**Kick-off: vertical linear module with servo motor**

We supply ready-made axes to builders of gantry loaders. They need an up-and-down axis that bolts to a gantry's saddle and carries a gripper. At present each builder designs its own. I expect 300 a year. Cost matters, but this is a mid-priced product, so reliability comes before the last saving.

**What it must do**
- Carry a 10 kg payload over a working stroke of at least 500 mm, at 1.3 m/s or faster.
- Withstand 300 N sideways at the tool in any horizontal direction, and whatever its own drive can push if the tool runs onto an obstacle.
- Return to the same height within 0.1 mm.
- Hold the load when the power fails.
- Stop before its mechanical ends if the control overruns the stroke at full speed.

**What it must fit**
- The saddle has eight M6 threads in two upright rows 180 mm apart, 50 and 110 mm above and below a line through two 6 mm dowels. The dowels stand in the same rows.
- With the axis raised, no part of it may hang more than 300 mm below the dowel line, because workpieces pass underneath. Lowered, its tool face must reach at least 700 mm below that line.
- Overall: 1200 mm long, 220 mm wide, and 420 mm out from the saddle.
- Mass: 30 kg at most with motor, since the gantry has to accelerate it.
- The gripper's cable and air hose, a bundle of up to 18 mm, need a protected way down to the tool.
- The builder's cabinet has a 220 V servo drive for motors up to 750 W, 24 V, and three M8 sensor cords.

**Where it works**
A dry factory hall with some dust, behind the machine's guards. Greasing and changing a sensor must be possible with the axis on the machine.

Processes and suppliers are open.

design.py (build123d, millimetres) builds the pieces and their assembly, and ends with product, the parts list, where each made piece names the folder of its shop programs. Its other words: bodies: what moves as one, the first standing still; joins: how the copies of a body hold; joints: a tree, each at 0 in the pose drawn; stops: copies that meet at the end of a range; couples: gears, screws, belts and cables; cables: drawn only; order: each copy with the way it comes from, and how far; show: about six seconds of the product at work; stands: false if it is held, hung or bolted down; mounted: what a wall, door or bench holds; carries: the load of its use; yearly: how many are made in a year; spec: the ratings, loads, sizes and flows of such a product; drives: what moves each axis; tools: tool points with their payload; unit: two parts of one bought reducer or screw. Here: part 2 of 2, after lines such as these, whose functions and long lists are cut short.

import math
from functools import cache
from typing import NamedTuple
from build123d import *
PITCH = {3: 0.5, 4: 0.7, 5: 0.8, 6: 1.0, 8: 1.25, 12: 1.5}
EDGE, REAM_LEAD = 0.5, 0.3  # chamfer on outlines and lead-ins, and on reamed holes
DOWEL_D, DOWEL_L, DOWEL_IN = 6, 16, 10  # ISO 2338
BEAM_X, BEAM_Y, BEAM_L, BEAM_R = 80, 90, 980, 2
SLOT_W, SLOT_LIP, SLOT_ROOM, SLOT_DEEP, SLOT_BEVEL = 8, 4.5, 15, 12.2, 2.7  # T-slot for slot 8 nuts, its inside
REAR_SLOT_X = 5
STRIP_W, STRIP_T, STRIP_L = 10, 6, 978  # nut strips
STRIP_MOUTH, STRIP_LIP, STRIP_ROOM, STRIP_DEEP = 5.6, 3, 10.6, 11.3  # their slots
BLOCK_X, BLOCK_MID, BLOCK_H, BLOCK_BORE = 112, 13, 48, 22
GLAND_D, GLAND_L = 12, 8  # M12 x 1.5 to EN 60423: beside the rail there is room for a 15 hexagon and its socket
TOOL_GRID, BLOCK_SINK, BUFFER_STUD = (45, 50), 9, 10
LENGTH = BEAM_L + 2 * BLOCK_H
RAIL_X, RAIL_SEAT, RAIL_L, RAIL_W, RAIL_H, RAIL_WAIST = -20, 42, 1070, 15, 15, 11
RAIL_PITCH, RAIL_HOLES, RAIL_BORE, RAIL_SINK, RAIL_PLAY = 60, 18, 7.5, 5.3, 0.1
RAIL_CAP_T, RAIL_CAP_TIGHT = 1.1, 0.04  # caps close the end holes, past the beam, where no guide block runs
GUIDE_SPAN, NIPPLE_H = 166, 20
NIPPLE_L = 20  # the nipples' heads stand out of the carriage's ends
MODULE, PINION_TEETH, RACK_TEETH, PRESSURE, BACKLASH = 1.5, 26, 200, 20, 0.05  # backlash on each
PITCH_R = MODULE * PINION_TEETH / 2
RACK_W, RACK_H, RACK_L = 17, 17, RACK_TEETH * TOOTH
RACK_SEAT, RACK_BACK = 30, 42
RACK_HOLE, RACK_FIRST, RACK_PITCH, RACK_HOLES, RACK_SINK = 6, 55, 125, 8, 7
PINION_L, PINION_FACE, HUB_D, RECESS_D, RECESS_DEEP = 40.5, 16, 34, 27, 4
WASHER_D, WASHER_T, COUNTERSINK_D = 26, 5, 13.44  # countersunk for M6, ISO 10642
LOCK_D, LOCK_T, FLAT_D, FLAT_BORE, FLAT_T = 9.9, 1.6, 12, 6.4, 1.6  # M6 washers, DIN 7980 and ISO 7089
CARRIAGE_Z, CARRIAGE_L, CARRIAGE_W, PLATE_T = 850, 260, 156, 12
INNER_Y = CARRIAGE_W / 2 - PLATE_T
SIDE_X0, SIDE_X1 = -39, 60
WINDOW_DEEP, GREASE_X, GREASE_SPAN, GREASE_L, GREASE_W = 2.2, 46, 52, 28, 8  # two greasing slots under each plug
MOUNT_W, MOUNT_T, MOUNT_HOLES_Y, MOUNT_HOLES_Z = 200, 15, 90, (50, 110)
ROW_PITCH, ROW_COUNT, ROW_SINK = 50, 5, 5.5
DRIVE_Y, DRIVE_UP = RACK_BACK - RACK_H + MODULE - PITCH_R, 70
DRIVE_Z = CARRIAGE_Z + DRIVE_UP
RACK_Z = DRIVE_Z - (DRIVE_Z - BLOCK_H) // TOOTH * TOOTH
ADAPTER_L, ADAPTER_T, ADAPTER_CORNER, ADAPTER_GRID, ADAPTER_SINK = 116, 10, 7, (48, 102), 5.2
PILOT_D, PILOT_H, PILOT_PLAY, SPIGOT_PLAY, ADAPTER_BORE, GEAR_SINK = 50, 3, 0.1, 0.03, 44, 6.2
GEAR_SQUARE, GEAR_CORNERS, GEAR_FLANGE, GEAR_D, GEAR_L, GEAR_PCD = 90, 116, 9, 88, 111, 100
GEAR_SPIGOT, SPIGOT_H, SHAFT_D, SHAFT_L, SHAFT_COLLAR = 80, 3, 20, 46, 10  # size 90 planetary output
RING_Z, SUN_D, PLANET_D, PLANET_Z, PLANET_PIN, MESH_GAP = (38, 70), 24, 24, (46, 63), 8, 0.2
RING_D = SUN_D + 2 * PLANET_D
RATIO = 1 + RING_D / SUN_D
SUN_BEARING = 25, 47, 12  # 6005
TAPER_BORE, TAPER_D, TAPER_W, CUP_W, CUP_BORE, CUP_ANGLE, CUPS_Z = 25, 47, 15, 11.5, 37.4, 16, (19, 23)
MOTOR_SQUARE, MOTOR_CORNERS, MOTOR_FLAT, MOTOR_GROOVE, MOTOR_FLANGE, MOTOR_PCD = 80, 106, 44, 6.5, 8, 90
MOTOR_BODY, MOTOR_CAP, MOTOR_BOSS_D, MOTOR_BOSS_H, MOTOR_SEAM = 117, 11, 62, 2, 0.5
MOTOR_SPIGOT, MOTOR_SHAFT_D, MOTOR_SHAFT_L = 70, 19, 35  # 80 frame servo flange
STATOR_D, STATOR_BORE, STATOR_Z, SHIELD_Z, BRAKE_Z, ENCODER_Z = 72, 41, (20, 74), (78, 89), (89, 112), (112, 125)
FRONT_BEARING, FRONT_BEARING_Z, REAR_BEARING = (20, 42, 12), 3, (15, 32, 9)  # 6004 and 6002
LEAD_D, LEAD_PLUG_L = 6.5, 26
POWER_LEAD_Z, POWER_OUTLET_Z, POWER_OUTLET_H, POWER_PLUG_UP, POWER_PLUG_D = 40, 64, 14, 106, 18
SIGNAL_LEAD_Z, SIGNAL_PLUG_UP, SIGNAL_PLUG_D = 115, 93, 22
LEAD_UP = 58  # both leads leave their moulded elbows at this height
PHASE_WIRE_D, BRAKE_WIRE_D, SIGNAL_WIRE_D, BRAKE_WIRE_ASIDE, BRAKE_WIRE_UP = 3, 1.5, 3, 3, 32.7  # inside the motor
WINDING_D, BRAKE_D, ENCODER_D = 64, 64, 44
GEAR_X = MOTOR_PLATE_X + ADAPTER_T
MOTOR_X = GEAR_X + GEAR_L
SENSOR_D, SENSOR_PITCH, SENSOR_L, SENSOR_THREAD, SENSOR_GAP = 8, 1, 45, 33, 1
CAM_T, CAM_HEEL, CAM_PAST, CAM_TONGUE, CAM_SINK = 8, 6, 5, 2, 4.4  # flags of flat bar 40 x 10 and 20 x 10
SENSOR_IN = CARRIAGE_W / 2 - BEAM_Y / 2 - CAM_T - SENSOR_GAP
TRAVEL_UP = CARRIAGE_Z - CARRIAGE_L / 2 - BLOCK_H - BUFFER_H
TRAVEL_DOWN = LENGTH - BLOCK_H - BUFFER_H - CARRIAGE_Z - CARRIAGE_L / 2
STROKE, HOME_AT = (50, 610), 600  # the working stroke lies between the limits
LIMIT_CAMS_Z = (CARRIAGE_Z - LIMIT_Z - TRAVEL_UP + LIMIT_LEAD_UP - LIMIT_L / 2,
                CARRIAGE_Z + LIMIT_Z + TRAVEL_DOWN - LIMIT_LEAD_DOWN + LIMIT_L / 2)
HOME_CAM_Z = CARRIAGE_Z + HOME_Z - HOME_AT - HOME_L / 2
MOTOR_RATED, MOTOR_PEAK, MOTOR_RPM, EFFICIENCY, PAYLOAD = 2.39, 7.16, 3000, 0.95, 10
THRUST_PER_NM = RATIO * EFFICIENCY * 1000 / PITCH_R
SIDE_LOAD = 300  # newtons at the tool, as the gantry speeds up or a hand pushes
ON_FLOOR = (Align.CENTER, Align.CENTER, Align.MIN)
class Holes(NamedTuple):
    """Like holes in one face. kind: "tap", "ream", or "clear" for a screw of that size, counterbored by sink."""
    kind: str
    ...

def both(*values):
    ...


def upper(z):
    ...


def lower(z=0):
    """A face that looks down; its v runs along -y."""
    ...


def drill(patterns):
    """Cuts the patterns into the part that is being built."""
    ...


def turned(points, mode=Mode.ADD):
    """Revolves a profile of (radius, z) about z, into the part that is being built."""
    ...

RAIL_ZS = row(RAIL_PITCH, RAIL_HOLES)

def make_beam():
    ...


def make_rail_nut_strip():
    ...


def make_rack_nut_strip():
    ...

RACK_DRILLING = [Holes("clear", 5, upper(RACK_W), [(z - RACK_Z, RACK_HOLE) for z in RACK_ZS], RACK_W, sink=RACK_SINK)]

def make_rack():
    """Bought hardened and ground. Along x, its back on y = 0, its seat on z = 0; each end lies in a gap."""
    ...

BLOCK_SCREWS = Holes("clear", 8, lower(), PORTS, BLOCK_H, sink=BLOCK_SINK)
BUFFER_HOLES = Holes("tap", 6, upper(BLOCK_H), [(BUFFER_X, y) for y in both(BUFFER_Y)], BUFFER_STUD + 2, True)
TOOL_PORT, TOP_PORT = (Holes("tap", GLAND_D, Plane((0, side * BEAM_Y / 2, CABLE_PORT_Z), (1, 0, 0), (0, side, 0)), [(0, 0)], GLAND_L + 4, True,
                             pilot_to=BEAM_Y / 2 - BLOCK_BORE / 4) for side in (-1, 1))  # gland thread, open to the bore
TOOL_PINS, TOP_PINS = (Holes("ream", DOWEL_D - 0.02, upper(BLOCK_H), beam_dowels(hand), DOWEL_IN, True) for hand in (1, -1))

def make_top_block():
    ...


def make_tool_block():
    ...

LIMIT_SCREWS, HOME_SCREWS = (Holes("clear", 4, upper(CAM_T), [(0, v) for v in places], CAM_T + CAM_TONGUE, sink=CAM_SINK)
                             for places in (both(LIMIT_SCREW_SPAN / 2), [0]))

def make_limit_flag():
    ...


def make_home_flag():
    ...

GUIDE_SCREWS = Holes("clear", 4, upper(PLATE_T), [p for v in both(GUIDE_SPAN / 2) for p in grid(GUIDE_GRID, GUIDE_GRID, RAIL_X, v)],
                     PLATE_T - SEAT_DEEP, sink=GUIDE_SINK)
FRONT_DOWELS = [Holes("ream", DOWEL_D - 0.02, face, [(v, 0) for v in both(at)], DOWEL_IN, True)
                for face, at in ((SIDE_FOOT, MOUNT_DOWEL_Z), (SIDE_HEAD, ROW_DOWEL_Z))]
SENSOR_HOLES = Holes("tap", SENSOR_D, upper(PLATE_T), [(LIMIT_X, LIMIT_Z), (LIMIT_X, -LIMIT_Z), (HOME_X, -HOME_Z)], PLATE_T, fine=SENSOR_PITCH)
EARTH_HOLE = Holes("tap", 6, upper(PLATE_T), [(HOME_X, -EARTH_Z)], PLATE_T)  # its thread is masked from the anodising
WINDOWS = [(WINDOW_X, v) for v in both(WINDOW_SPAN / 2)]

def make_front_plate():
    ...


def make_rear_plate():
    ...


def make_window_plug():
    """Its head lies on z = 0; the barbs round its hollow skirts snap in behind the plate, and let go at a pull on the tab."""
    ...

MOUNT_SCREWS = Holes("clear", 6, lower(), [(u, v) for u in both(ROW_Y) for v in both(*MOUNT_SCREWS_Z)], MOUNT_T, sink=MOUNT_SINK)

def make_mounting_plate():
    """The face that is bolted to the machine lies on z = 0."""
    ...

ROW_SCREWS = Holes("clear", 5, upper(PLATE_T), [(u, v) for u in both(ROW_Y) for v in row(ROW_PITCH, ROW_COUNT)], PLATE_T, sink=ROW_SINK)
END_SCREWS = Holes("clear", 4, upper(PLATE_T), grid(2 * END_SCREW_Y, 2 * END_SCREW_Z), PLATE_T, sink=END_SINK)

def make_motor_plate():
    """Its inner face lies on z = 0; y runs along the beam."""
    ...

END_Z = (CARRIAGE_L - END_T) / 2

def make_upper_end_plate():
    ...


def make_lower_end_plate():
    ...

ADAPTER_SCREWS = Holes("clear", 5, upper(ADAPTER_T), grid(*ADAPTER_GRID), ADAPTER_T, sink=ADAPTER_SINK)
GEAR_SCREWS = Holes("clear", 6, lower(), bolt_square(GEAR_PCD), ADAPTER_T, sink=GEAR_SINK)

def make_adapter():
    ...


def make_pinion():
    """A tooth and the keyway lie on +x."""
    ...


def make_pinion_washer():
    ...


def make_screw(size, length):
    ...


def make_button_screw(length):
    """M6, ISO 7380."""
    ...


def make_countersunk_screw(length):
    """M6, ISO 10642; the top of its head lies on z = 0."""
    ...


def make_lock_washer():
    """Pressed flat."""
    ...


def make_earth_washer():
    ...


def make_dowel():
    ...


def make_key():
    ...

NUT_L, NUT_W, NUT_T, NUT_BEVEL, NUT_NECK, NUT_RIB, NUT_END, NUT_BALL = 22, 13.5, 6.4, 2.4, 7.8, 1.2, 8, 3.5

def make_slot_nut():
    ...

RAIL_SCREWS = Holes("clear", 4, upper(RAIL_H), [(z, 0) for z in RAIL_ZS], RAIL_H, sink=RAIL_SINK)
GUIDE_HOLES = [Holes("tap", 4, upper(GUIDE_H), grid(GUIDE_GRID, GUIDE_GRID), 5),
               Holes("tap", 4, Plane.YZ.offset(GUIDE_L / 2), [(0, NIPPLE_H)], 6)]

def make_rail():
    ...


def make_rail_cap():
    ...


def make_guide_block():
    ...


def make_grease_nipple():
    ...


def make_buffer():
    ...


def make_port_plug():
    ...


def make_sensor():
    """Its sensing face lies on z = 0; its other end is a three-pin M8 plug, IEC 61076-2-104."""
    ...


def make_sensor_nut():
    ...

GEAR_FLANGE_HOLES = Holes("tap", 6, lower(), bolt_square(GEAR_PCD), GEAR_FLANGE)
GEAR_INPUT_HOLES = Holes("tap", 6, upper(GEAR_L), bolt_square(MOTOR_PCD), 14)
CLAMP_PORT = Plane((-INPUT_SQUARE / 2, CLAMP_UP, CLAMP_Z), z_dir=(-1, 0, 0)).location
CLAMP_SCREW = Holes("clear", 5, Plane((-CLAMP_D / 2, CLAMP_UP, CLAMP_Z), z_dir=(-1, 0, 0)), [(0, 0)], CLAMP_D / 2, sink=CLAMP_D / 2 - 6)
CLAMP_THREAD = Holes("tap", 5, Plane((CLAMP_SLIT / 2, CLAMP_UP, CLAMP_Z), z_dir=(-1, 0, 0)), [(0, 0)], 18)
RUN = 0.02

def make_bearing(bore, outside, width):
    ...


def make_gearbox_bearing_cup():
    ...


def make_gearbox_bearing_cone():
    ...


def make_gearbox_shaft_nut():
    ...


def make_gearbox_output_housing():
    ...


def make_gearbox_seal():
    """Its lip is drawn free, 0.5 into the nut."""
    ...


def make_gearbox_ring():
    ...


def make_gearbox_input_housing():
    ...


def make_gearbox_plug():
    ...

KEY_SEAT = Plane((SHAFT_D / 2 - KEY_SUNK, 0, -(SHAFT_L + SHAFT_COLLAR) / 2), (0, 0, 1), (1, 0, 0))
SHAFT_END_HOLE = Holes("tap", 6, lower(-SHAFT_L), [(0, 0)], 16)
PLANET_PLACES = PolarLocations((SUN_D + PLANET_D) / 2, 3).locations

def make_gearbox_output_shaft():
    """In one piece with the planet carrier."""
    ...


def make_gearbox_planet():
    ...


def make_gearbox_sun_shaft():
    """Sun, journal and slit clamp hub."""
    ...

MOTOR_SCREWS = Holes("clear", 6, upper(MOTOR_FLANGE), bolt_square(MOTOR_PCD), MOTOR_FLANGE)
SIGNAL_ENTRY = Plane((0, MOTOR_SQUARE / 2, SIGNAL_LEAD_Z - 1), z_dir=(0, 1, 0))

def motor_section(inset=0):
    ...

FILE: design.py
def make_motor_housing():
    spigot, front, rear = (MOTOR_SPIGOT - SPIGOT_PLAY) / 2, FRONT_BEARING[1] / 2, REAR_BEARING[1] / 2
    wall, room = FRONT_BEARING_Z + FRONT_BEARING[2], STATOR_D / 2
    with BuildPart() as housing:
        with BuildSketch():
            Rectangle(MOTOR_SQUARE, MOTOR_SQUARE)
            Circle(MOTOR_CORNERS / 2, mode=Mode.INTERSECT)
        extrude(amount=MOTOR_FLANGE)
        chamfer(housing.edges().group_by(Axis.Z)[0], 1)
        extrude(motor_section(), MOTOR_BODY)
        with BuildSketch(upper(SHIELD_Z[0])):  # seam between the stator's frame and the rear shield
            Rectangle(MOTOR_CORNERS, MOTOR_CORNERS)
            add(motor_section(MOTOR_SEAM), mode=Mode.SUBTRACT)
        extrude(amount=MOTOR_SEAM, mode=Mode.SUBTRACT)
        turned([(0, -SPIGOT_H), (spigot - EDGE, -SPIGOT_H), (spigot, EDGE - SPIGOT_H), (spigot, 0), (0, 0)])
        turned([(0, -SPIGOT_H), (11, -SPIGOT_H), (11, FRONT_BEARING_Z - 1), (front - 2.5, FRONT_BEARING_Z - 1), (front - 2.5, FRONT_BEARING_Z),
                (front, FRONT_BEARING_Z), (front, wall), (room, wall), (room, SHIELD_Z[0]),
                (rear, SHIELD_Z[0]), (rear, SHIELD_Z[0] + REAR_BEARING[2]), (rear - 2, SHIELD_Z[0] + REAR_BEARING[2]), (rear - 2, SHIELD_Z[1]),
                (room, SHIELD_Z[1]), (room, MOTOR_BODY), (0, MOTOR_BODY)], Mode.SUBTRACT)
        drill([MOTOR_SCREWS])
        with Locations(Plane.ZX.offset(MOTOR_SQUARE / 2)), Locations((POWER_OUTLET_Z, 0)):
            Hole(7, 6)
        with Locations(SIGNAL_ENTRY):
            Hole(SIGNAL_WIRE_D / 2 + 0.2, 6)
        with Locations((BRAKE_WIRE_ASIDE, BRAKE_WIRE_UP, SHIELD_Z[1])):
            Hole(BRAKE_WIRE_D, SHIELD_Z[1] - SHIELD_Z[0])
    return housing.part


def make_motor_stator():
    """Laminations, with a winding head at each end."""
    a, c, d, (start, end) = STATOR_BORE / 2, WINDING_D / 2, STATOR_D / 2, STATOR_Z
    with BuildPart() as stator:
        turned([(a + 2, start), (c, start), (c, start + 7), (d, start + 7), (d, end - 14), (c, end - 14), (c, end),
                (a + 2, end), (a + 2, end - 14), (a, end - 14), (a, start + 7), (a + 2, start + 7)])
    return stator.part


def make_motor_rotor():
    r, front, rear, magnet = MOTOR_SHAFT_D / 2, FRONT_BEARING[0] / 2, REAR_BEARING[0] / 2, STATOR_BORE / 2 - 0.5
    first, second, disc = FRONT_BEARING_Z + FRONT_BEARING[2] + RUN, SHIELD_Z[0] - RUN, ENCODER_Z[0] + 5
    with BuildPart() as rotor:
        turned([(0, -MOTOR_SHAFT_L), (r - EDGE, -MOTOR_SHAFT_L), (r, EDGE - MOTOR_SHAFT_L), (r, -SPIGOT_H), (front, -SPIGOT_H), (front, first),
                (front + 2, first), (front + 2, STATOR_Z[0] + 7), (magnet, STATOR_Z[0] + 7), (magnet, STATOR_Z[1] - 14), (rear + 2, STATOR_Z[1] - 14),
                (rear + 2, second), (rear, second), (rear, BRAKE_Z[1] - 1), (4, BRAKE_Z[1] - 1), (4, disc), (0, disc)])
        with Locations((0, 0, BRAKE_Z[0] + 3.2)):  # brake disc
            Cylinder(27, 2.6, align=ON_FLOOR)
        with Locations((0, 0, disc)):  # code disc
            Cylinder(16, 1, align=ON_FLOOR)
    return rotor.part


def make_motor_brake():
    start, end = BRAKE_Z
    with BuildPart() as brake:
        turned([(14, start), (BRAKE_D / 2, start), (BRAKE_D / 2, end), (12, end), (12, start + 6), (29, start + 6), (29, start + 3), (14, start + 3)])
    return brake.part


def make_motor_encoder():
    """Base, rim and circuit board with two chips, round the code disc."""
    start, end = ENCODER_Z
    with BuildPart() as encoder:
        turned([(5, start), (ENCODER_D / 2, start), (ENCODER_D / 2, end - 2), (0, end - 2), (0, end - 3.6), (19, end - 3.6), (19, start + 4), (5, start + 4)])
        with Locations((0, 0, end - 2)), GridLocations(16, 1, 2, 1):
            Box(9, 9, 1.5, align=ON_FLOOR)
    return encoder.part


def make_motor_cap():
    end = MOTOR_BODY + MOTOR_CAP
    with BuildPart() as cap:
        with BuildSketch(upper(MOTOR_BODY)):
            add(motor_section())
        extrude(amount=MOTOR_CAP)
        turned([(0, end), (MOTOR_BOSS_D / 2 + 1, end), (MOTOR_BOSS_D / 2, end + MOTOR_BOSS_H), (MOTOR_BOSS_D / 2 - 3, end + MOTOR_BOSS_H),
                (MOTOR_BOSS_D / 2 - 4, end + 1), (0, end + 1)])
        with Locations((0, 0, MOTOR_BODY)):
            Hole(STATOR_D / 2, MOTOR_CAP - 2)
    return cap.part


def lead_elbow(z, toward):
    """Moulded elbow that turns a lead from along the motor to upright, at z."""
    bend, low = 8, MOTOR_SQUARE / 2 + LEAD_D / 2 + 1
    with BuildPart() as elbow:
        with BuildLine(Plane.YZ) as way:
            FilletPolyline((LEAD_UP, z), (low, z), (low, z + toward), radius=bend)
        with BuildSketch(Plane((0, LEAD_UP, z), z_dir=(0, 1, 0))):
            Circle(LEAD_D / 2 + 0.3)
        sweep(path=way.line)
    return elbow.part


def make_motor_power_outlet():
    with BuildPart() as outlet:
        with BuildSketch(Plane.ZX.offset(MOTOR_SQUARE / 2)):
            with Locations((POWER_OUTLET_Z, 0)):
                RectangleRounded(30, 24, 9)
        extrude(amount=POWER_OUTLET_H)
        fillet(outlet.edges().group_by(Axis.Y)[-1], 7)
        add(lead_elbow(POWER_LEAD_Z, POWER_OUTLET_Z - POWER_LEAD_Z))
    return outlet.part


def make_motor_signal_outlet():
    with BuildPart() as outlet:
        with BuildSketch(Plane.ZX.offset(MOTOR_SQUARE / 2)):
            with Locations((SIGNAL_LEAD_Z + 3, 0)):
                RectangleRounded(18, 20, 5)
        extrude(amount=8)
        fillet(outlet.edges().group_by(Axis.Y)[-1], 4)
        with Locations(Plane((0, MOTOR_SQUARE / 2 + 1, SIGNAL_LEAD_Z), z_dir=(0, 1, 0))):
            Cone(LEAD_D / 2 + 1.5, LEAD_D / 2 + 0.3, LEAD_UP - MOTOR_SQUARE / 2 - 1, align=ON_FLOOR)
    return outlet.part


def lead_plug(diameter, *rings):
    """Round keyed plug with rings of so many pins; its lead enters at z = 0."""
    r = diameter / 2
    with BuildPart() as plug:
        turned([(0, 0), (r - 2, 0), (r, 2), (r, 8), (r - 1, 8), (r - 1, 10), (r, 10), (r, 19), (r - 2, 20), (r - 2, LEAD_PLUG_L - 1),
                (r - 3, LEAD_PLUG_L), (r - 3.5, LEAD_PLUG_L), (r - 3.5, LEAD_PLUG_L - 7), (0, LEAD_PLUG_L - 7)])
        with Locations((r - 3.5, 0, LEAD_PLUG_L - 7)):
            Box(1.6, 1.6, 6, align=ON_FLOOR)
        for k, pins in enumerate(rings):
            with Locations((0, 0, LEAD_PLUG_L - 7)), PolarLocations(r - 5.5 - 3 * k, pins, 180 / pins):
                Cylinder(0.5, 5, align=ON_FLOOR)
    return plug.part


def make_power_plug():
    return lead_plug(POWER_PLUG_D, 6)


def make_encoder_plug():
    return lead_plug(SIGNAL_PLUG_D, 10, 5)


# ---------------------------------------------------------------- where the pieces stand

def at(origin, x_dir, z_dir):
    return Plane(origin, x_dir, z_dir).location


RIGHT, LEFT, REAR, FRONT, UP, DOWN = (1, 0, 0), (-1, 0, 0), (0, 1, 0), (0, -1, 0), (0, 0, 1), (0, 0, -1)
AT_RAILS = [at((RAIL_X, side * RAIL_SEAT, LENGTH / 2), UP, (0, side, 0)) for side in (-1, 1)]
AT_RACK = at((RACK_SEAT, RACK_BACK, RACK_Z), UP, RIGHT)
UNDER_LIP = Pos(0, 0, -STRIP_LIP - STRIP_T)
AT_RACK_STRIP = at((RACK_SEAT, RACK_BACK - RACK_HOLE, LENGTH / 2), UP, RIGHT) * UNDER_LIP
AT_BLOCKS = [Location(), at((0, 0, LENGTH), RIGHT, DOWN)]
AT_CAMS = [at((REAR_SLOT_X, BEAM_Y / 2, z), RIGHT, REAR) for z in (*LIMIT_CAMS_Z, HOME_CAM_Z)]
AT_CAM_SCREWS = [s for p, h in zip(AT_CAMS, (LIMIT_SCREWS, LIMIT_SCREWS, HOME_SCREWS)) for s in h.seats(p)]
AT_GUIDES = [at((RAIL_X, side * RAIL_SEAT, CARRIAGE_Z + end * GUIDE_SPAN / 2), (0, 0, end), (0, side, 0)) for side in (-1, 1) for end in (-1, 1)]
AT_FRONT, AT_REAR = (at((0, side * INNER_Y, CARRIAGE_Z), RIGHT, (0, side, 0)) for side in (-1, 1))
AT_MOUNT = at((SIDE_X0 - MOUNT_T, 0, CARRIAGE_Z), REAR, RIGHT)
AT_MOTOR_PLATE = at((SIDE_X1, 0, CARRIAGE_Z), REAR, RIGHT)
AT_SENSORS, (AT_EARTH,) = SENSOR_HOLES.seats(AT_REAR), EARTH_HOLE.seats(AT_REAR)
AT_GEARBOX = at((GEAR_X, DRIVE_Y, DRIVE_Z), REAR, RIGHT)
AT_ADAPTER, AT_MOTOR = AT_GEARBOX * Pos(0, 0, -ADAPTER_T), AT_GEARBOX * Pos(0, 0, GEAR_L)
AT_TAPERS = [AT_GEARBOX * face.location for face in (lower(CUPS_Z[0]), upper(CUPS_Z[1]))]
AT_PINION = AT_GEARBOX * Pos(0, 0, -SHAFT_COLLAR - PINION_L)
AT_WASHER = AT_PINION * Pos(0, 0, RECESS_DEEP - WASHER_T)
POWER_PLUG_AT = (MOTOR_X + POWER_LEAD_Z, DRIVE_Y, DRIVE_Z + POWER_PLUG_UP)
SIGNAL_PLUG_AT = (MOTOR_X + SIGNAL_LEAD_Z, DRIVE_Y, DRIVE_Z + SIGNAL_PLUG_UP)

if __name__ == "__main__":
    assembly = Compound(children=[
        AT_MOUNT * make_mounting_plate(),  # Mounting plate-1
        AT_FRONT * make_front_plate(),  # Front plate-1
        AT_REAR * make_rear_plate(),  # Rear plate-1
        AT_MOTOR_PLATE * make_motor_plate(),  # Motor plate-1
        Location((0, 0, CARRIAGE_Z - END_Z)) * make_lower_end_plate(),  # Lower end plate-1
        Location((0, 0, CARRIAGE_Z + END_Z)) * make_upper_end_plate(),  # Upper end plate-1
        *[AT_FRONT * Pos(u, v, PLATE_T - WINDOW_DEEP) * make_window_plug() for u, v in WINDOWS],  # Window plug
        *[p * make_guide_block() for p in AT_GUIDES],  # Guide block
        *[s * make_grease_nipple() for p in AT_GUIDES for s in GUIDE_HOLES[1].seats(p)],  # Grease nipple
        *[s * Pos(0, 0, -DOWEL_IN) * make_dowel() for h in FRONT_DOWELS for s in h.seats(AT_FRONT)],  # Dowel
        *[s * make_screw(4, 8) for p in (AT_FRONT, AT_REAR) for s in GUIDE_SCREWS.seats(p)],  # Guide screw
        *[s * make_screw(6, 20) for s in MOUNT_SCREWS.seats(AT_MOUNT)],  # Mounting plate screw
        *[s * make_screw(5, 16) for s in ROW_SCREWS.seats(AT_MOTOR_PLATE)],  # Motor plate screw
        *[s * make_screw(4, 16) for s in END_SCREWS.seats(AT_MOTOR_PLATE)],  # End plate screw
        *[p * Pos(0, 0, -SENSOR_IN) * make_sensor() for p in AT_SENSORS[:2]],  # Limit sensor
        AT_SENSORS[2] * Pos(0, 0, -SENSOR_IN) * make_sensor(),  # Home sensor-1
        *[p * make_sensor_nut() for p in AT_SENSORS],  # Sensor nut
        AT_EARTH * make_earth_washer(),  # Earth washer-1
        AT_EARTH * Pos(0, 0, FLAT_T) * make_lock_washer(),  # Lock washer-1
        AT_EARTH * Pos(0, 0, FLAT_T + LOCK_T) * make_button_screw(12),  # Earth screw-1
        Location((0, 0, BLOCK_H)) * make_beam(),  # Beam-1
        *[p * make_rail() for p in AT_RAILS],  # Rail
        *[p * UNDER_LIP * make_rail_nut_strip() for p in AT_RAILS],  # Rail nut strip
        *[s * make_screw(4, 20) for p in AT_RAILS for s in RAIL_SCREWS.seats(p)[1:-1]],  # Rail screw
        *[p * Pos(z, 0, RAIL_H - RAIL_CAP_T) * make_rail_cap() for p in AT_RAILS for z in both(RAIL_ZS[-1])],  # Rail cap
        AT_RACK * make_rack(),  # Rack-1
        AT_RACK_STRIP * make_rack_nut_strip(),  # Rack nut strip-1
        *[s * make_screw(5, 20) for s in RACK_DRILLING[0].seats(AT_RACK)],  # Rack screw
        AT_BLOCKS[0] * make_tool_block(),  # Tool block-1
        AT_BLOCKS[1] * make_top_block(),  # Top block-1
        *[s * Pos(0, 0, -DOWEL_IN) * make_dowel() for p, h in zip(AT_BLOCKS, (TOOL_PINS, TOP_PINS)) for s in h.seats(p)],  # Block dowel
        *[s * make_screw(8, 55) for p in AT_BLOCKS for s in BLOCK_SCREWS.seats(p)],  # Block screw
        *[s * make_buffer() for p in AT_BLOCKS for s in BUFFER_HOLES.seats(p)],  # Buffer
        *[s * make_port_plug() for p, h in zip(AT_BLOCKS, (TOOL_PORT, TOP_PORT)) for s in h.seats(p)],  # Port plug
        *[p * make_limit_flag() for p in AT_CAMS[:2]],  # Limit flag
        AT_CAMS[2] * make_home_flag(),  # Home flag-1
        *[s * Location((0, 0, CAM_SINK - CAM_T - SLOT_LIP), (0, 0, 90)) * make_slot_nut() for s in AT_CAM_SCREWS],  # Slot nut
        *[s * make_screw(4, 14) for s in AT_CAM_SCREWS],  # Flag screw
        AT_ADAPTER * make_adapter(),  # Adapter-1
        *[s * make_screw(5, 14) for s in ADAPTER_SCREWS.seats(AT_ADAPTER)],  # Adapter screw
        *[s * make_screw(6, 12) for s in GEAR_SCREWS.seats(AT_ADAPTER)],  # Gearbox screw
        AT_PINION * make_pinion(),  # Pinion-1
        AT_GEARBOX * KEY_SEAT.location * make_key(),  # Key-1
        AT_WASHER * make_pinion_washer(),  # Pinion washer-1
        AT_WASHER * Rot(180, 0, 0) * make_countersunk_screw(16),  # Pinion screw-1
        AT_GEARBOX * make_gearbox_output_housing(),  # Gearbox output housing-1
        AT_GEARBOX * make_gearbox_ring(),  # Gearbox ring-1
        AT_GEARBOX * make_gearbox_input_housing(),  # Gearbox input housing-1
        AT_GEARBOX * CLAMP_PORT * make_gearbox_plug(),  # Gearbox plug-1
        AT_GEARBOX * Pos(0, 0, -SPIGOT_H) * make_gearbox_seal(),  # Gearbox seal-1
        AT_GEARBOX * Pos(0, 0, -SPIGOT_H) * make_gearbox_shaft_nut(),  # Gearbox shaft nut-1
        *[p * make_gearbox_bearing_cup() for p in AT_TAPERS],  # Gearbox bearing cup
        *[p * make_gearbox_bearing_cone() for p in AT_TAPERS],  # Gearbox bearing cone
        AT_GEARBOX * Pos(0, 0, RING_Z[1]) * make_bearing(*SUN_BEARING),  # Gearbox bearing-1
        AT_GEARBOX * make_gearbox_output_shaft(),  # Gearbox output shaft-1
        *[AT_GEARBOX * p * make_gearbox_planet() for p in PLANET_PLACES],  # Gearbox planet
        AT_GEARBOX * make_gearbox_sun_shaft(),  # Gearbox sun shaft-1
        CLAMP_SCREW.seats(AT_GEARBOX)[0] * make_screw(5, 16),  # Clamp screw-1
        AT_MOTOR * make_motor_housing(),  # Motor housing-1
        AT_MOTOR * make_motor_stator(),  # Motor stator-1
        AT_MOTOR * make_motor_rotor(),  # Motor rotor-1
        AT_MOTOR * Pos(0, 0, FRONT_BEARING_Z) * make_bearing(*FRONT_BEARING),  # Motor front bearing-1
        AT_MOTOR * Pos(0, 0, SHIELD_Z[0]) * make_bearing(*REAR_BEARING),  # Motor rear bearing-1
        AT_MOTOR * make_motor_brake(),  # Motor brake-1
        AT_MOTOR * make_motor_encoder(),  # Motor encoder-1
        AT_MOTOR * make_motor_cap(),  # Motor cap-1
        AT_MOTOR * make_motor_power_outlet(),  # Motor power outlet-1
        AT_MOTOR * make_motor_signal_outlet(),  # Motor signal outlet-1
        Location(POWER_PLUG_AT) * make_power_plug(),  # Power plug-1
        Location(SIGNAL_PLUG_AT) * make_encoder_plug(),  # Encoder plug-1
        *[s * make_screw(6, 20) for s in MOTOR_SCREWS.seats(AT_MOTOR)],  # Motor screw
    ])


# ---------------------------------------------------------------- product

def copies(name, first, last=None):
    return [f"{name}-{k}" for k in (range(first, last + 1) if last else range(1, first + 1))]


def threads(patterns):
    return [{"male": False, "d": h.size, "pitch": h.pitch, "from": list(h.face.from_local_coords((u, v, 0))),
             "to": list(h.face.from_local_coords((u, v, -h.depth)))} for h in patterns if h.kind == "tap" for u, v in h.points]


def stud(size, length):
    return [{"male": True, "d": size, "pitch": PITCH[size], "from": [0, 0, 0], "to": [0, 0, -length]}]


def made(folder, material="aluminium 6061-T6", finish="anodised aluminium"):
    return {"folder": folder, "material": material, "finish": finish}


def bought(name, material, finish, grams, **more):
    return {"bought": name, "material": material, "finish": finish, "grams": grams, **more}


def screw(size, finish="blackened steel"):
    return {"bought": f"ISO4762 {size}", "finish": finish}


def put(names, way, travel=40):
    return {"put": [names] if isinstance(names, str) else names, "from": way, "travel": travel}


def in_motor(along, up, aside=0):
    return MOTOR_X + along, DRIVE_Y + aside, DRIVE_Z + up


def lead(diameter, *points):
    return {"d": diameter, "finish": "black rubber", "through": [["carriage", p, way] for p, way in points]}


GUIDE = f"profile rail and carriage 15, standard, {RAIL_L} long, 11.4 kN"
RACK = f"rack module {MODULE}, {RACK_W} x {RACK_H}, straight teeth, induction hardened and ground, DIN 3962 quality 6, cut to {RACK_L:.0f}"
GEARBOX = f"planetary gearbox size 90, 4:1, 50 N m, 8 arcmin, shaft {SHAFT_D} x {SHAFT_L} on taper rollers, input {MOTOR_SHAFT_D}"
MOTOR = "AC servo motor 80 frame, 220 V 750 W, 2.39 N m, with 24 V brake of 3.8 N m, encoder and plugged leads"
SENSOR = f"inductive proximity sensor M8 x 1 x {SENSOR_L}, flush, 2 mm, with M8 plug, 24 V PNP"
SENSOR_THREADS = [{"male": True, "d": SENSOR_D, "pitch": SENSOR_PITCH, "from": [0, 0, SENSOR_THREAD], "to": [0, 0, 0]}]
GEARBOX_COPIES = ["Gearbox output housing-1", "Gearbox ring-1", "Gearbox input housing-1", "Gearbox seal-1", "Gearbox shaft nut-1",
                  *copies("Gearbox bearing cup", 2), *copies("Gearbox bearing cone", 2), "Gearbox bearing-1",
                  "Gearbox output shaft-1", *copies("Gearbox planet", 3), "Gearbox sun shaft-1"]
MOTOR_COPIES = ["Motor housing-1", "Motor stator-1", "Motor rotor-1", "Motor front bearing-1", "Motor rear bearing-1", "Motor brake-1",
                "Motor encoder-1", "Motor cap-1", "Motor power outlet-1", "Motor signal outlet-1", "Power plug-1", "Encoder plug-1"]
SCREWS_A_RAIL, FLAG_SCREWS = RAIL_HOLES - 2, len(AT_CAM_SCREWS)
DEGREES_PER_MM = math.degrees(1 / PITCH_R)

product = {
    "name": "Vertical rack-and-pinion linear module with servo motor",
    "yearly": 300,
    "pieces": {
        "Beam": made("beam", "aluminium 6063-T6"),
        "Tool block": made("tool_block"),
        "Top block": made("top_block"),
        "Mounting plate": made("mounting_plate"),
        "Front plate": made("front_plate"),
        "Rear plate": made("rear_plate"),
        "Motor plate": made("motor_plate"),
        "Lower end plate": made("lower_end_plate"),
        "Upper end plate": made("upper_end_plate"),
        "Adapter": made("adapter"),
        "Window plug": made("window_plug", "rubber NBR", "black rubber"),
        "Pinion": made("pinion", "alloy steel 42CrMo4", "blackened steel"),
        "Pinion washer": made("pinion_washer", "steel C45", "blackened steel"),
        "Rail nut strip": made("rail_nut_strip", "mild steel S235", "zinc steel"),
        "Rack nut strip": made("rack_nut_strip", "mild steel S235", "zinc steel"),
        "Limit flag": made("limit_flag", "mild steel S235", "zinc steel"),
        "Home flag": made("home_flag", "mild steel S235", "zinc steel"),
        "Rack": bought(RACK, "steel C45", "bright steel", 1890),
        "Rail": bought(GUIDE, "bearing steel", "ground steel", 1550),
        "Rail cap": bought("closing cap C4 for a 7.5 counterbore, polyamide", "PA6", "black plastic", 0.06),
        "Guide block": bought(GUIDE, "bearing steel", "ground steel", 180, threads=threads(GUIDE_HOLES)),
        "Grease nipple": bought(f"grease nipple M4, straight, {NIPPLE_L} long", "steel", "zinc steel", 4.5, threads=stud(4, 4)),
        "Buffer": bought("polyurethane buffer 16 x 16 with stud M6 x 10", "TPU", "white plastic", 8, threads=stud(6, BUFFER_STUD)),  # its stud is steel
        "Port plug": bought("blanking plug M12 x 1.5, polyamide", "PA6", "black plastic", 2, threads=stud(GLAND_D, GLAND_L)),
        "Slot nut": bought("T-slot nut for profile, slot 8, M4, drop-in with ball, steel", "mild steel", "zinc steel", 14.7,
                           threads=threads([Holes("tap", 4, upper(NUT_RIB), [(0, 0)], NUT_RIB + NUT_T)])),
        "Key": bought("parallel key DIN6885 A 6 x 6 x 28, steel C45", "steel C45", "bright steel", 7.55),
        "Lock washer": bought("spring lock washer M6, DIN 7980, square section, 6.1 x 9.9 x 1.6", "spring steel", "zinc steel", 0.49),
        "Limit sensor": bought(f"{SENSOR} NC", "stainless steel 303", "stainless steel", 12, threads=SENSOR_THREADS),
        "Home sensor": bought(f"{SENSOR} NO", "stainless steel 303", "stainless steel", 12, threads=SENSOR_THREADS),
        "Gearbox output housing": bought(GEARBOX, "aluminium", "aluminium", 350, threads=threads([GEAR_FLANGE_HOLES])),
        "Gearbox ring": bought(GEARBOX, "steel", "bright steel", 1130),
        "Gearbox input housing": bought(GEARBOX, "aluminium", "aluminium", 410, threads=threads([GEAR_INPUT_HOLES])),
        "Gearbox plug": bought(GEARBOX, "PA6", "black plastic", 1),
        "Gearbox seal": bought(GEARBOX, "rubber NBR", "black rubber", 8),
        "Gearbox shaft nut": bought(GEARBOX, "steel", "steel", 17),
        "Gearbox bearing cup": bought(GEARBOX, "bearing steel", "steel", 36),
        "Gearbox bearing cone": bought(GEARBOX, "bearing steel", "steel", 74),
        "Gearbox bearing": bought(GEARBOX, "bearing steel", "steel", 80),
        "Gearbox output shaft": bought(GEARBOX, "steel", "steel", 555, threads=threads([SHAFT_END_HOLE])),
        "Gearbox planet": bought(GEARBOX, "steel", "steel", 52),
        "Gearbox sun shaft": bought(GEARBOX, "steel", "steel", 270, threads=threads([CLAMP_THREAD])),
        "Motor housing": bought(MOTOR, "aluminium", "aluminium", 760),
        "Motor stator": bought(MOTOR, "electrical steel", "copper", 900),
        "Motor rotor": bought(MOTOR, "steel", "steel", 610),
        "Motor front bearing": bought(MOTOR, "bearing steel", "steel", 69),
        "Motor rear bearing": bought(MOTOR, "bearing steel", "steel", 30),
        "Motor brake": bought(MOTOR, "steel", "blackened steel", 430),
        "Motor encoder": bought(MOTOR, "FR4", "green plastic", 25),
        "Motor cap": bought(MOTOR, "PBT-GF30", "black plastic", 40),
        "Motor power outlet": bought(MOTOR, "PBT-GF30", "black plastic", 12),
        "Motor signal outlet": bought(MOTOR, "PBT-GF30", "black plastic", 5),
        "Power plug": bought(MOTOR, "PA6", "black plastic", 12),
        "Encoder plug": bought(MOTOR, "PA6", "black plastic", 15),
        "Dowel": {"bought": f"ISO2338 {DOWEL_D}x{DOWEL_L}"},
        "Block dowel": {"bought": f"ISO2338 {DOWEL_D}x{DOWEL_L}"},
        "Rail screw": screw("M4x20"),
        "Rack screw": screw("M5x20"),
        "Block screw": screw("M8x55", "zinc steel"),
        "Flag screw": screw("M4x14"),
        "Guide screw": screw("M4x8"),
        "Mounting plate screw": screw("M6x20"),
        "Motor plate screw": screw("M5x16", "zinc steel"),
        "End plate screw": screw("M4x16"),
        "Sensor nut": {"bought": "ISO4035 M8x1", "finish": "stainless steel"},
        "Earth washer": {"bought": "ISO7089 M6", "finish": "zinc steel"},
        "Earth screw": {"bought": "ISO7380 M6x12", "finish": "zinc steel"},
        "Adapter screw": screw("M5x14"),
        "Gearbox screw": screw("M6x12"),
        "Pinion screw": {"bought": "ISO10642 M6x16", "finish": "blackened steel"},
        "Clamp screw": screw("M5x16"),
        "Motor screw": screw("M6x20"),
    },
    "bodies": {
        "carriage": ["Mounting plate-1"],
        "beam": ["Beam-1", *copies("Rail", 2), *copies("Rail nut strip", 2), *copies("Rail screw", 2 * SCREWS_A_RAIL), *copies("Rail cap", 4),
                 "Rack-1", "Rack nut strip-1", *copies("Rack screw", RACK_HOLES),
                 "Tool block-1", "Top block-1", *copies("Block dowel", 4), *copies("Block screw", 8), *copies("Buffer", 4), *copies("Port plug", 2),
                 *copies("Limit flag", 2), "Home flag-1", *copies("Slot nut", FLAG_SCREWS), *copies("Flag screw", FLAG_SCREWS)],
        "pinion": ["Gearbox output shaft-1", *copies("Gearbox bearing cone", 2), "Gearbox shaft nut-1",
                   "Pinion-1", "Key-1", "Pinion washer-1", "Pinion screw-1"],
        "rotor": ["Motor rotor-1", "Gearbox sun shaft-1", "Clamp screw-1"],
        **{f"planet {k}": [f"Gearbox planet-{k}"] for k in (1, 2, 3)},
    },
    "joins": [
        *[[pin, "Front plate-1", "press"] for pin in copies("Dowel", 4)],
        *[[pin, "Tool block-1", "press"] for pin in copies("Block dowel", 2)],
        *[[pin, "Top block-1", "press"] for pin in copies("Block dowel", 3, 4)],
        *[[cap, f"Rail-{k}", "press"] for k in (1, 2) for cap in copies("Rail cap", 2 * k - 1, 2 * k)],
        *[[plug, "Front plate-1", "snap"] for plug in copies("Window plug", 2)],
        ["Gearbox sun shaft-1", "Motor rotor-1", "clamp"],
    ],
    "joints": [
        {"name": "lift", "type": "slide", "on": "carriage", "moves": "beam", "at": [RAIL_X, 0, CARRIAGE_Z], "axis": UP, "range": [-TRAVEL_DOWN, TRAVEL_UP]},
        {"name": "pinion", "type": "hinge", "on": "carriage", "moves": "pinion", "at": [GEAR_X, DRIVE_Y, DRIVE_Z], "axis": RIGHT},
        {"name": "rotor", "type": "hinge", "on": "carriage", "moves": "rotor", "at": [MOTOR_X, DRIVE_Y, DRIVE_Z], "axis": RIGHT},
        *[{"name": f"planet {k}", "type": "hinge", "on": "pinion", "moves": f"planet {k}",
           "at": list((AT_GEARBOX * p * Pos(0, 0, PLANET_Z[0])).position), "axis": RIGHT} for k, p in enumerate(PLANET_PLACES, 1)],
    ],
    # A limit makes the drive stop at peak torque: from full speed with the rated load, and with 3 ms to react, in 37 down and 27 up.
    # The brake alone, once closed, needs 70 and 36. Up to 0.8 m/s both flags may be slid out to trip 25 before the buffers.
    # The gaps between end blocks and carriage can pinch: the axis works behind the machine's guards.
    "stops": [
        {"joint": "lift", "at": TRAVEL_UP, "between": ["Buffer-1", "Lower end plate-1"]},
        {"joint": "lift", "at": -TRAVEL_DOWN, "between": ["Buffer-4", "Upper end plate-1"]},
    ],
    "couples": [
        {"follows": "pinion", "drive": "lift", "ratio": DEGREES_PER_MM, "between": ["Pinion-1", "Rack-1"]},
        {"follows": "rotor", "drive": "pinion", "ratio": RATIO, "between": ["Gearbox sun shaft-1", "Gearbox output shaft-1"], "unit": True},
        *[{"follows": f"planet {k}", "drive": "pinion", "ratio": -RING_D / PLANET_D,
           "between": [f"Gearbox planet-{k}", "Gearbox output shaft-1"], "unit": True} for k in (1, 2, 3)],
    ],
    "drives": [{"joint": "lift", "by": ["Motor stator-1", "Motor rotor-1"], "rated": int(MOTOR_RATED * THRUST_PER_NM),
                "peak": int(MOTOR_PEAK * THRUST_PER_NM), "speed": int(6 * MOTOR_RPM / RATIO / DEGREES_PER_MM), "brake": True}],
    "tools": [{"on": "Tool block-1", "at": [BLOCK_MID, 0, 0], "payload_kg": PAYLOAD}],
    # Supplies, all from the machine's cabinet, whose stop circuit takes the torque off and drops the brake:
    #   220 V three-phase, 4.8 A (15 A peak), and earth: 10 A breaker - servo drive - power plug - power lead - stator;
    #   the motor has no cut-out of its own, the drive's overload model guards it
    #   24 V, 0.5 A, fused 1 A: the drive's brake output - power plug - power lead - brake
    #   5 V, 0.2 A, and the tracks: the drive's encoder port - encoder plug - encoder lead - encoder
    #   24 V, 0.05 A, fused 0.5 A: the machine's three M8 cords - pins 1 and 3 of each sensor; pin 4 goes to the
    #   drive's two overtravel inputs and to its reference input
    #   earth: the machine's bonding lead lies under the earth washer
    "cables": [
        *[lead(LEAD_D, ((*plug[:2], DRIVE_Z + LEAD_UP), UP), (plug, UP)) for plug in (POWER_PLUG_AT, SIGNAL_PLUG_AT)],
        lead(PHASE_WIRE_D, (in_motor(POWER_OUTLET_Z, MOTOR_SQUARE / 2), DOWN), (in_motor(POWER_OUTLET_Z, WINDING_D / 2), DOWN)),
        lead(BRAKE_WIRE_D, (in_motor(POWER_OUTLET_Z, MOTOR_SQUARE / 2, BRAKE_WIRE_ASIDE), DOWN),
             *[(in_motor(z, BRAKE_WIRE_UP, BRAKE_WIRE_ASIDE), RIGHT) for z in (POWER_OUTLET_Z + 8, BRAKE_Z[0] + 12)]),
        lead(SIGNAL_WIRE_D, *[(in_motor(SIGNAL_ENTRY.origin.Z, up), DOWN) for up in (MOTOR_SQUARE / 2, ENCODER_D / 2)]),
    ],

    # Fixing screws and the buffers' studs go in with medium thread locker; the pinion's screw takes 5 N m.
    # Before its screws are tightened, the adapter is slid toward the rack until 0.1 of backlash is left at the stroke's tightest place.
    # Each end plate is pushed against its shoulder while its screws are tightened.
    # The clamp screw is supplied in the gearbox, and is tightened through the port only once the motor is on
    # Each sensor is screwed in onto its flag, backed off one turn and locked.
    # The pinion is greased through the upper window, the guide blocks with a push-on nozzle from the carriage's ends.
    # The beam is lowered onto its buffers before motor or gearbox comes off: only the motor's brake holds it.
    "order": [
        {"put": ["Beam-1"]},
        put([*copies("Rail nut strip", 2), "Rack nut strip-1", *copies("Slot nut", FLAG_SCREWS)], UP, LENGTH),
        {"group": "tool end", "steps": [{"put": ["Tool block-1"]}, put(copies("Block dowel", 2), UP)]},
        put("@tool end", DOWN), put(copies("Block screw", 4), DOWN, 80),
        {"group": "top end", "steps": [{"put": ["Top block-1"]}, put(copies("Block dowel", 3, 4), DOWN)]},
        put("@top end", UP), put(copies("Block screw", 5, 8), UP, 80),
        put("Rail-1", FRONT), put([*copies("Rail screw", SCREWS_A_RAIL), *copies("Rail cap", 2)], FRONT),
        put("Rail-2", REAR), put([*copies("Rail screw", SCREWS_A_RAIL + 1, 2 * SCREWS_A_RAIL), *copies("Rail cap", 3, 4)], REAR),
        put("Rack-1", RIGHT), put(copies("Rack screw", RACK_HOLES), RIGHT),
        put([*copies("Limit flag", 2), "Home flag-1"], REAR), put(copies("Flag screw", FLAG_SCREWS), REAR),
        put(["Guide block-1", "Guide block-3"], UP, 360), put(["Guide block-2", "Guide block-4"], UP, 200),
        put(["Grease nipple-1", "Grease nipple-3"], DOWN), put(["Grease nipple-2", "Grease nipple-4"], UP),
        put(copies("Port plug", 2), FRONT), put(copies("Buffer", 2), UP), put(copies("Buffer", 3, 4), DOWN),
        {"group": "front", "steps": [{"put": ["Front plate-1"]}, put(copies("Dowel", 2), LEFT), put(copies("Dowel", 3, 4), RIGHT)]},
        put("@front", FRONT), put(copies("Guide screw", 8), FRONT),
        put("Rear plate-1", REAR), put(copies("Guide screw", 9, 16), REAR),
        put("Mounting plate-1", LEFT), put(copies("Mounting plate screw", 8), LEFT),
        {"group": "lid", "steps": [{"put": ["Motor plate-1"]}, put(["Lower end plate-1", "Upper end plate-1"], LEFT),
                                   put(copies("End plate screw", 4), RIGHT)]},
        put("@lid", RIGHT, 100), put(copies("Motor plate screw", 2 * ROW_COUNT), RIGHT),
        {"group": "gear", "steps": [{"put": GEARBOX_COPIES}, put("Clamp screw-1", FRONT, 60), put("Key-1", REAR),
                                    put("Adapter-1", LEFT, 60), put(copies("Gearbox screw", 4), LEFT),
                                    put("Pinion-1", LEFT, 60), put("Pinion washer-1", LEFT), put("Pinion screw-1", LEFT)]},
        put("@gear", RIGHT, 60), put(copies("Adapter screw", 4), RIGHT),
        put(MOTOR_COPIES, RIGHT, 60), put(copies("Motor screw", 4), RIGHT, 150),
        put([*copies("Window plug", 2), "Gearbox plug-1"], FRONT),
        put([*copies("Limit sensor", 2), "Home sensor-1"], REAR), put(copies("Sensor nut", 3), REAR),
        put("Earth washer-1", REAR), put("Lock washer-1", REAR), put("Earth screw-1", REAR),
    ],
    "show": [
        {"move": {"lift": STROKE[1]}, "seconds": 1.8},
        {"move": {"lift": 250}, "seconds": 1.2},
        {"move": {"lift": HOME_AT}, "seconds": 1.2},
        {"move": {"lift": STROKE[0]}, "seconds": 1.8},
    ],
    "carries": [{"on": ["Tool block-1"], "newtons": round(9.81 * PAYLOAD)}],
    "stands": False,
    "mounted": ["Mounting plate-1"],
    "spec": {"size": [MOTOR_X + MOTOR_BODY + MOTOR_CAP + MOTOR_BOSS_H + MOUNT_T - SIDE_X0, MOUNT_W, LENGTH],
             "loads": [{"on": "Tool block-1", "newtons": int(MOTOR_PEAK * THRUST_PER_NM), "way": UP, "at": [BLOCK_MID, 0, 0]},
                       *[{"on": "Tool block-1", "newtons": SIDE_LOAD, "way": way, "at": [BLOCK_MID, 0, 0]} for way in (RIGHT, REAR)]],
             "grams": 27000},
}
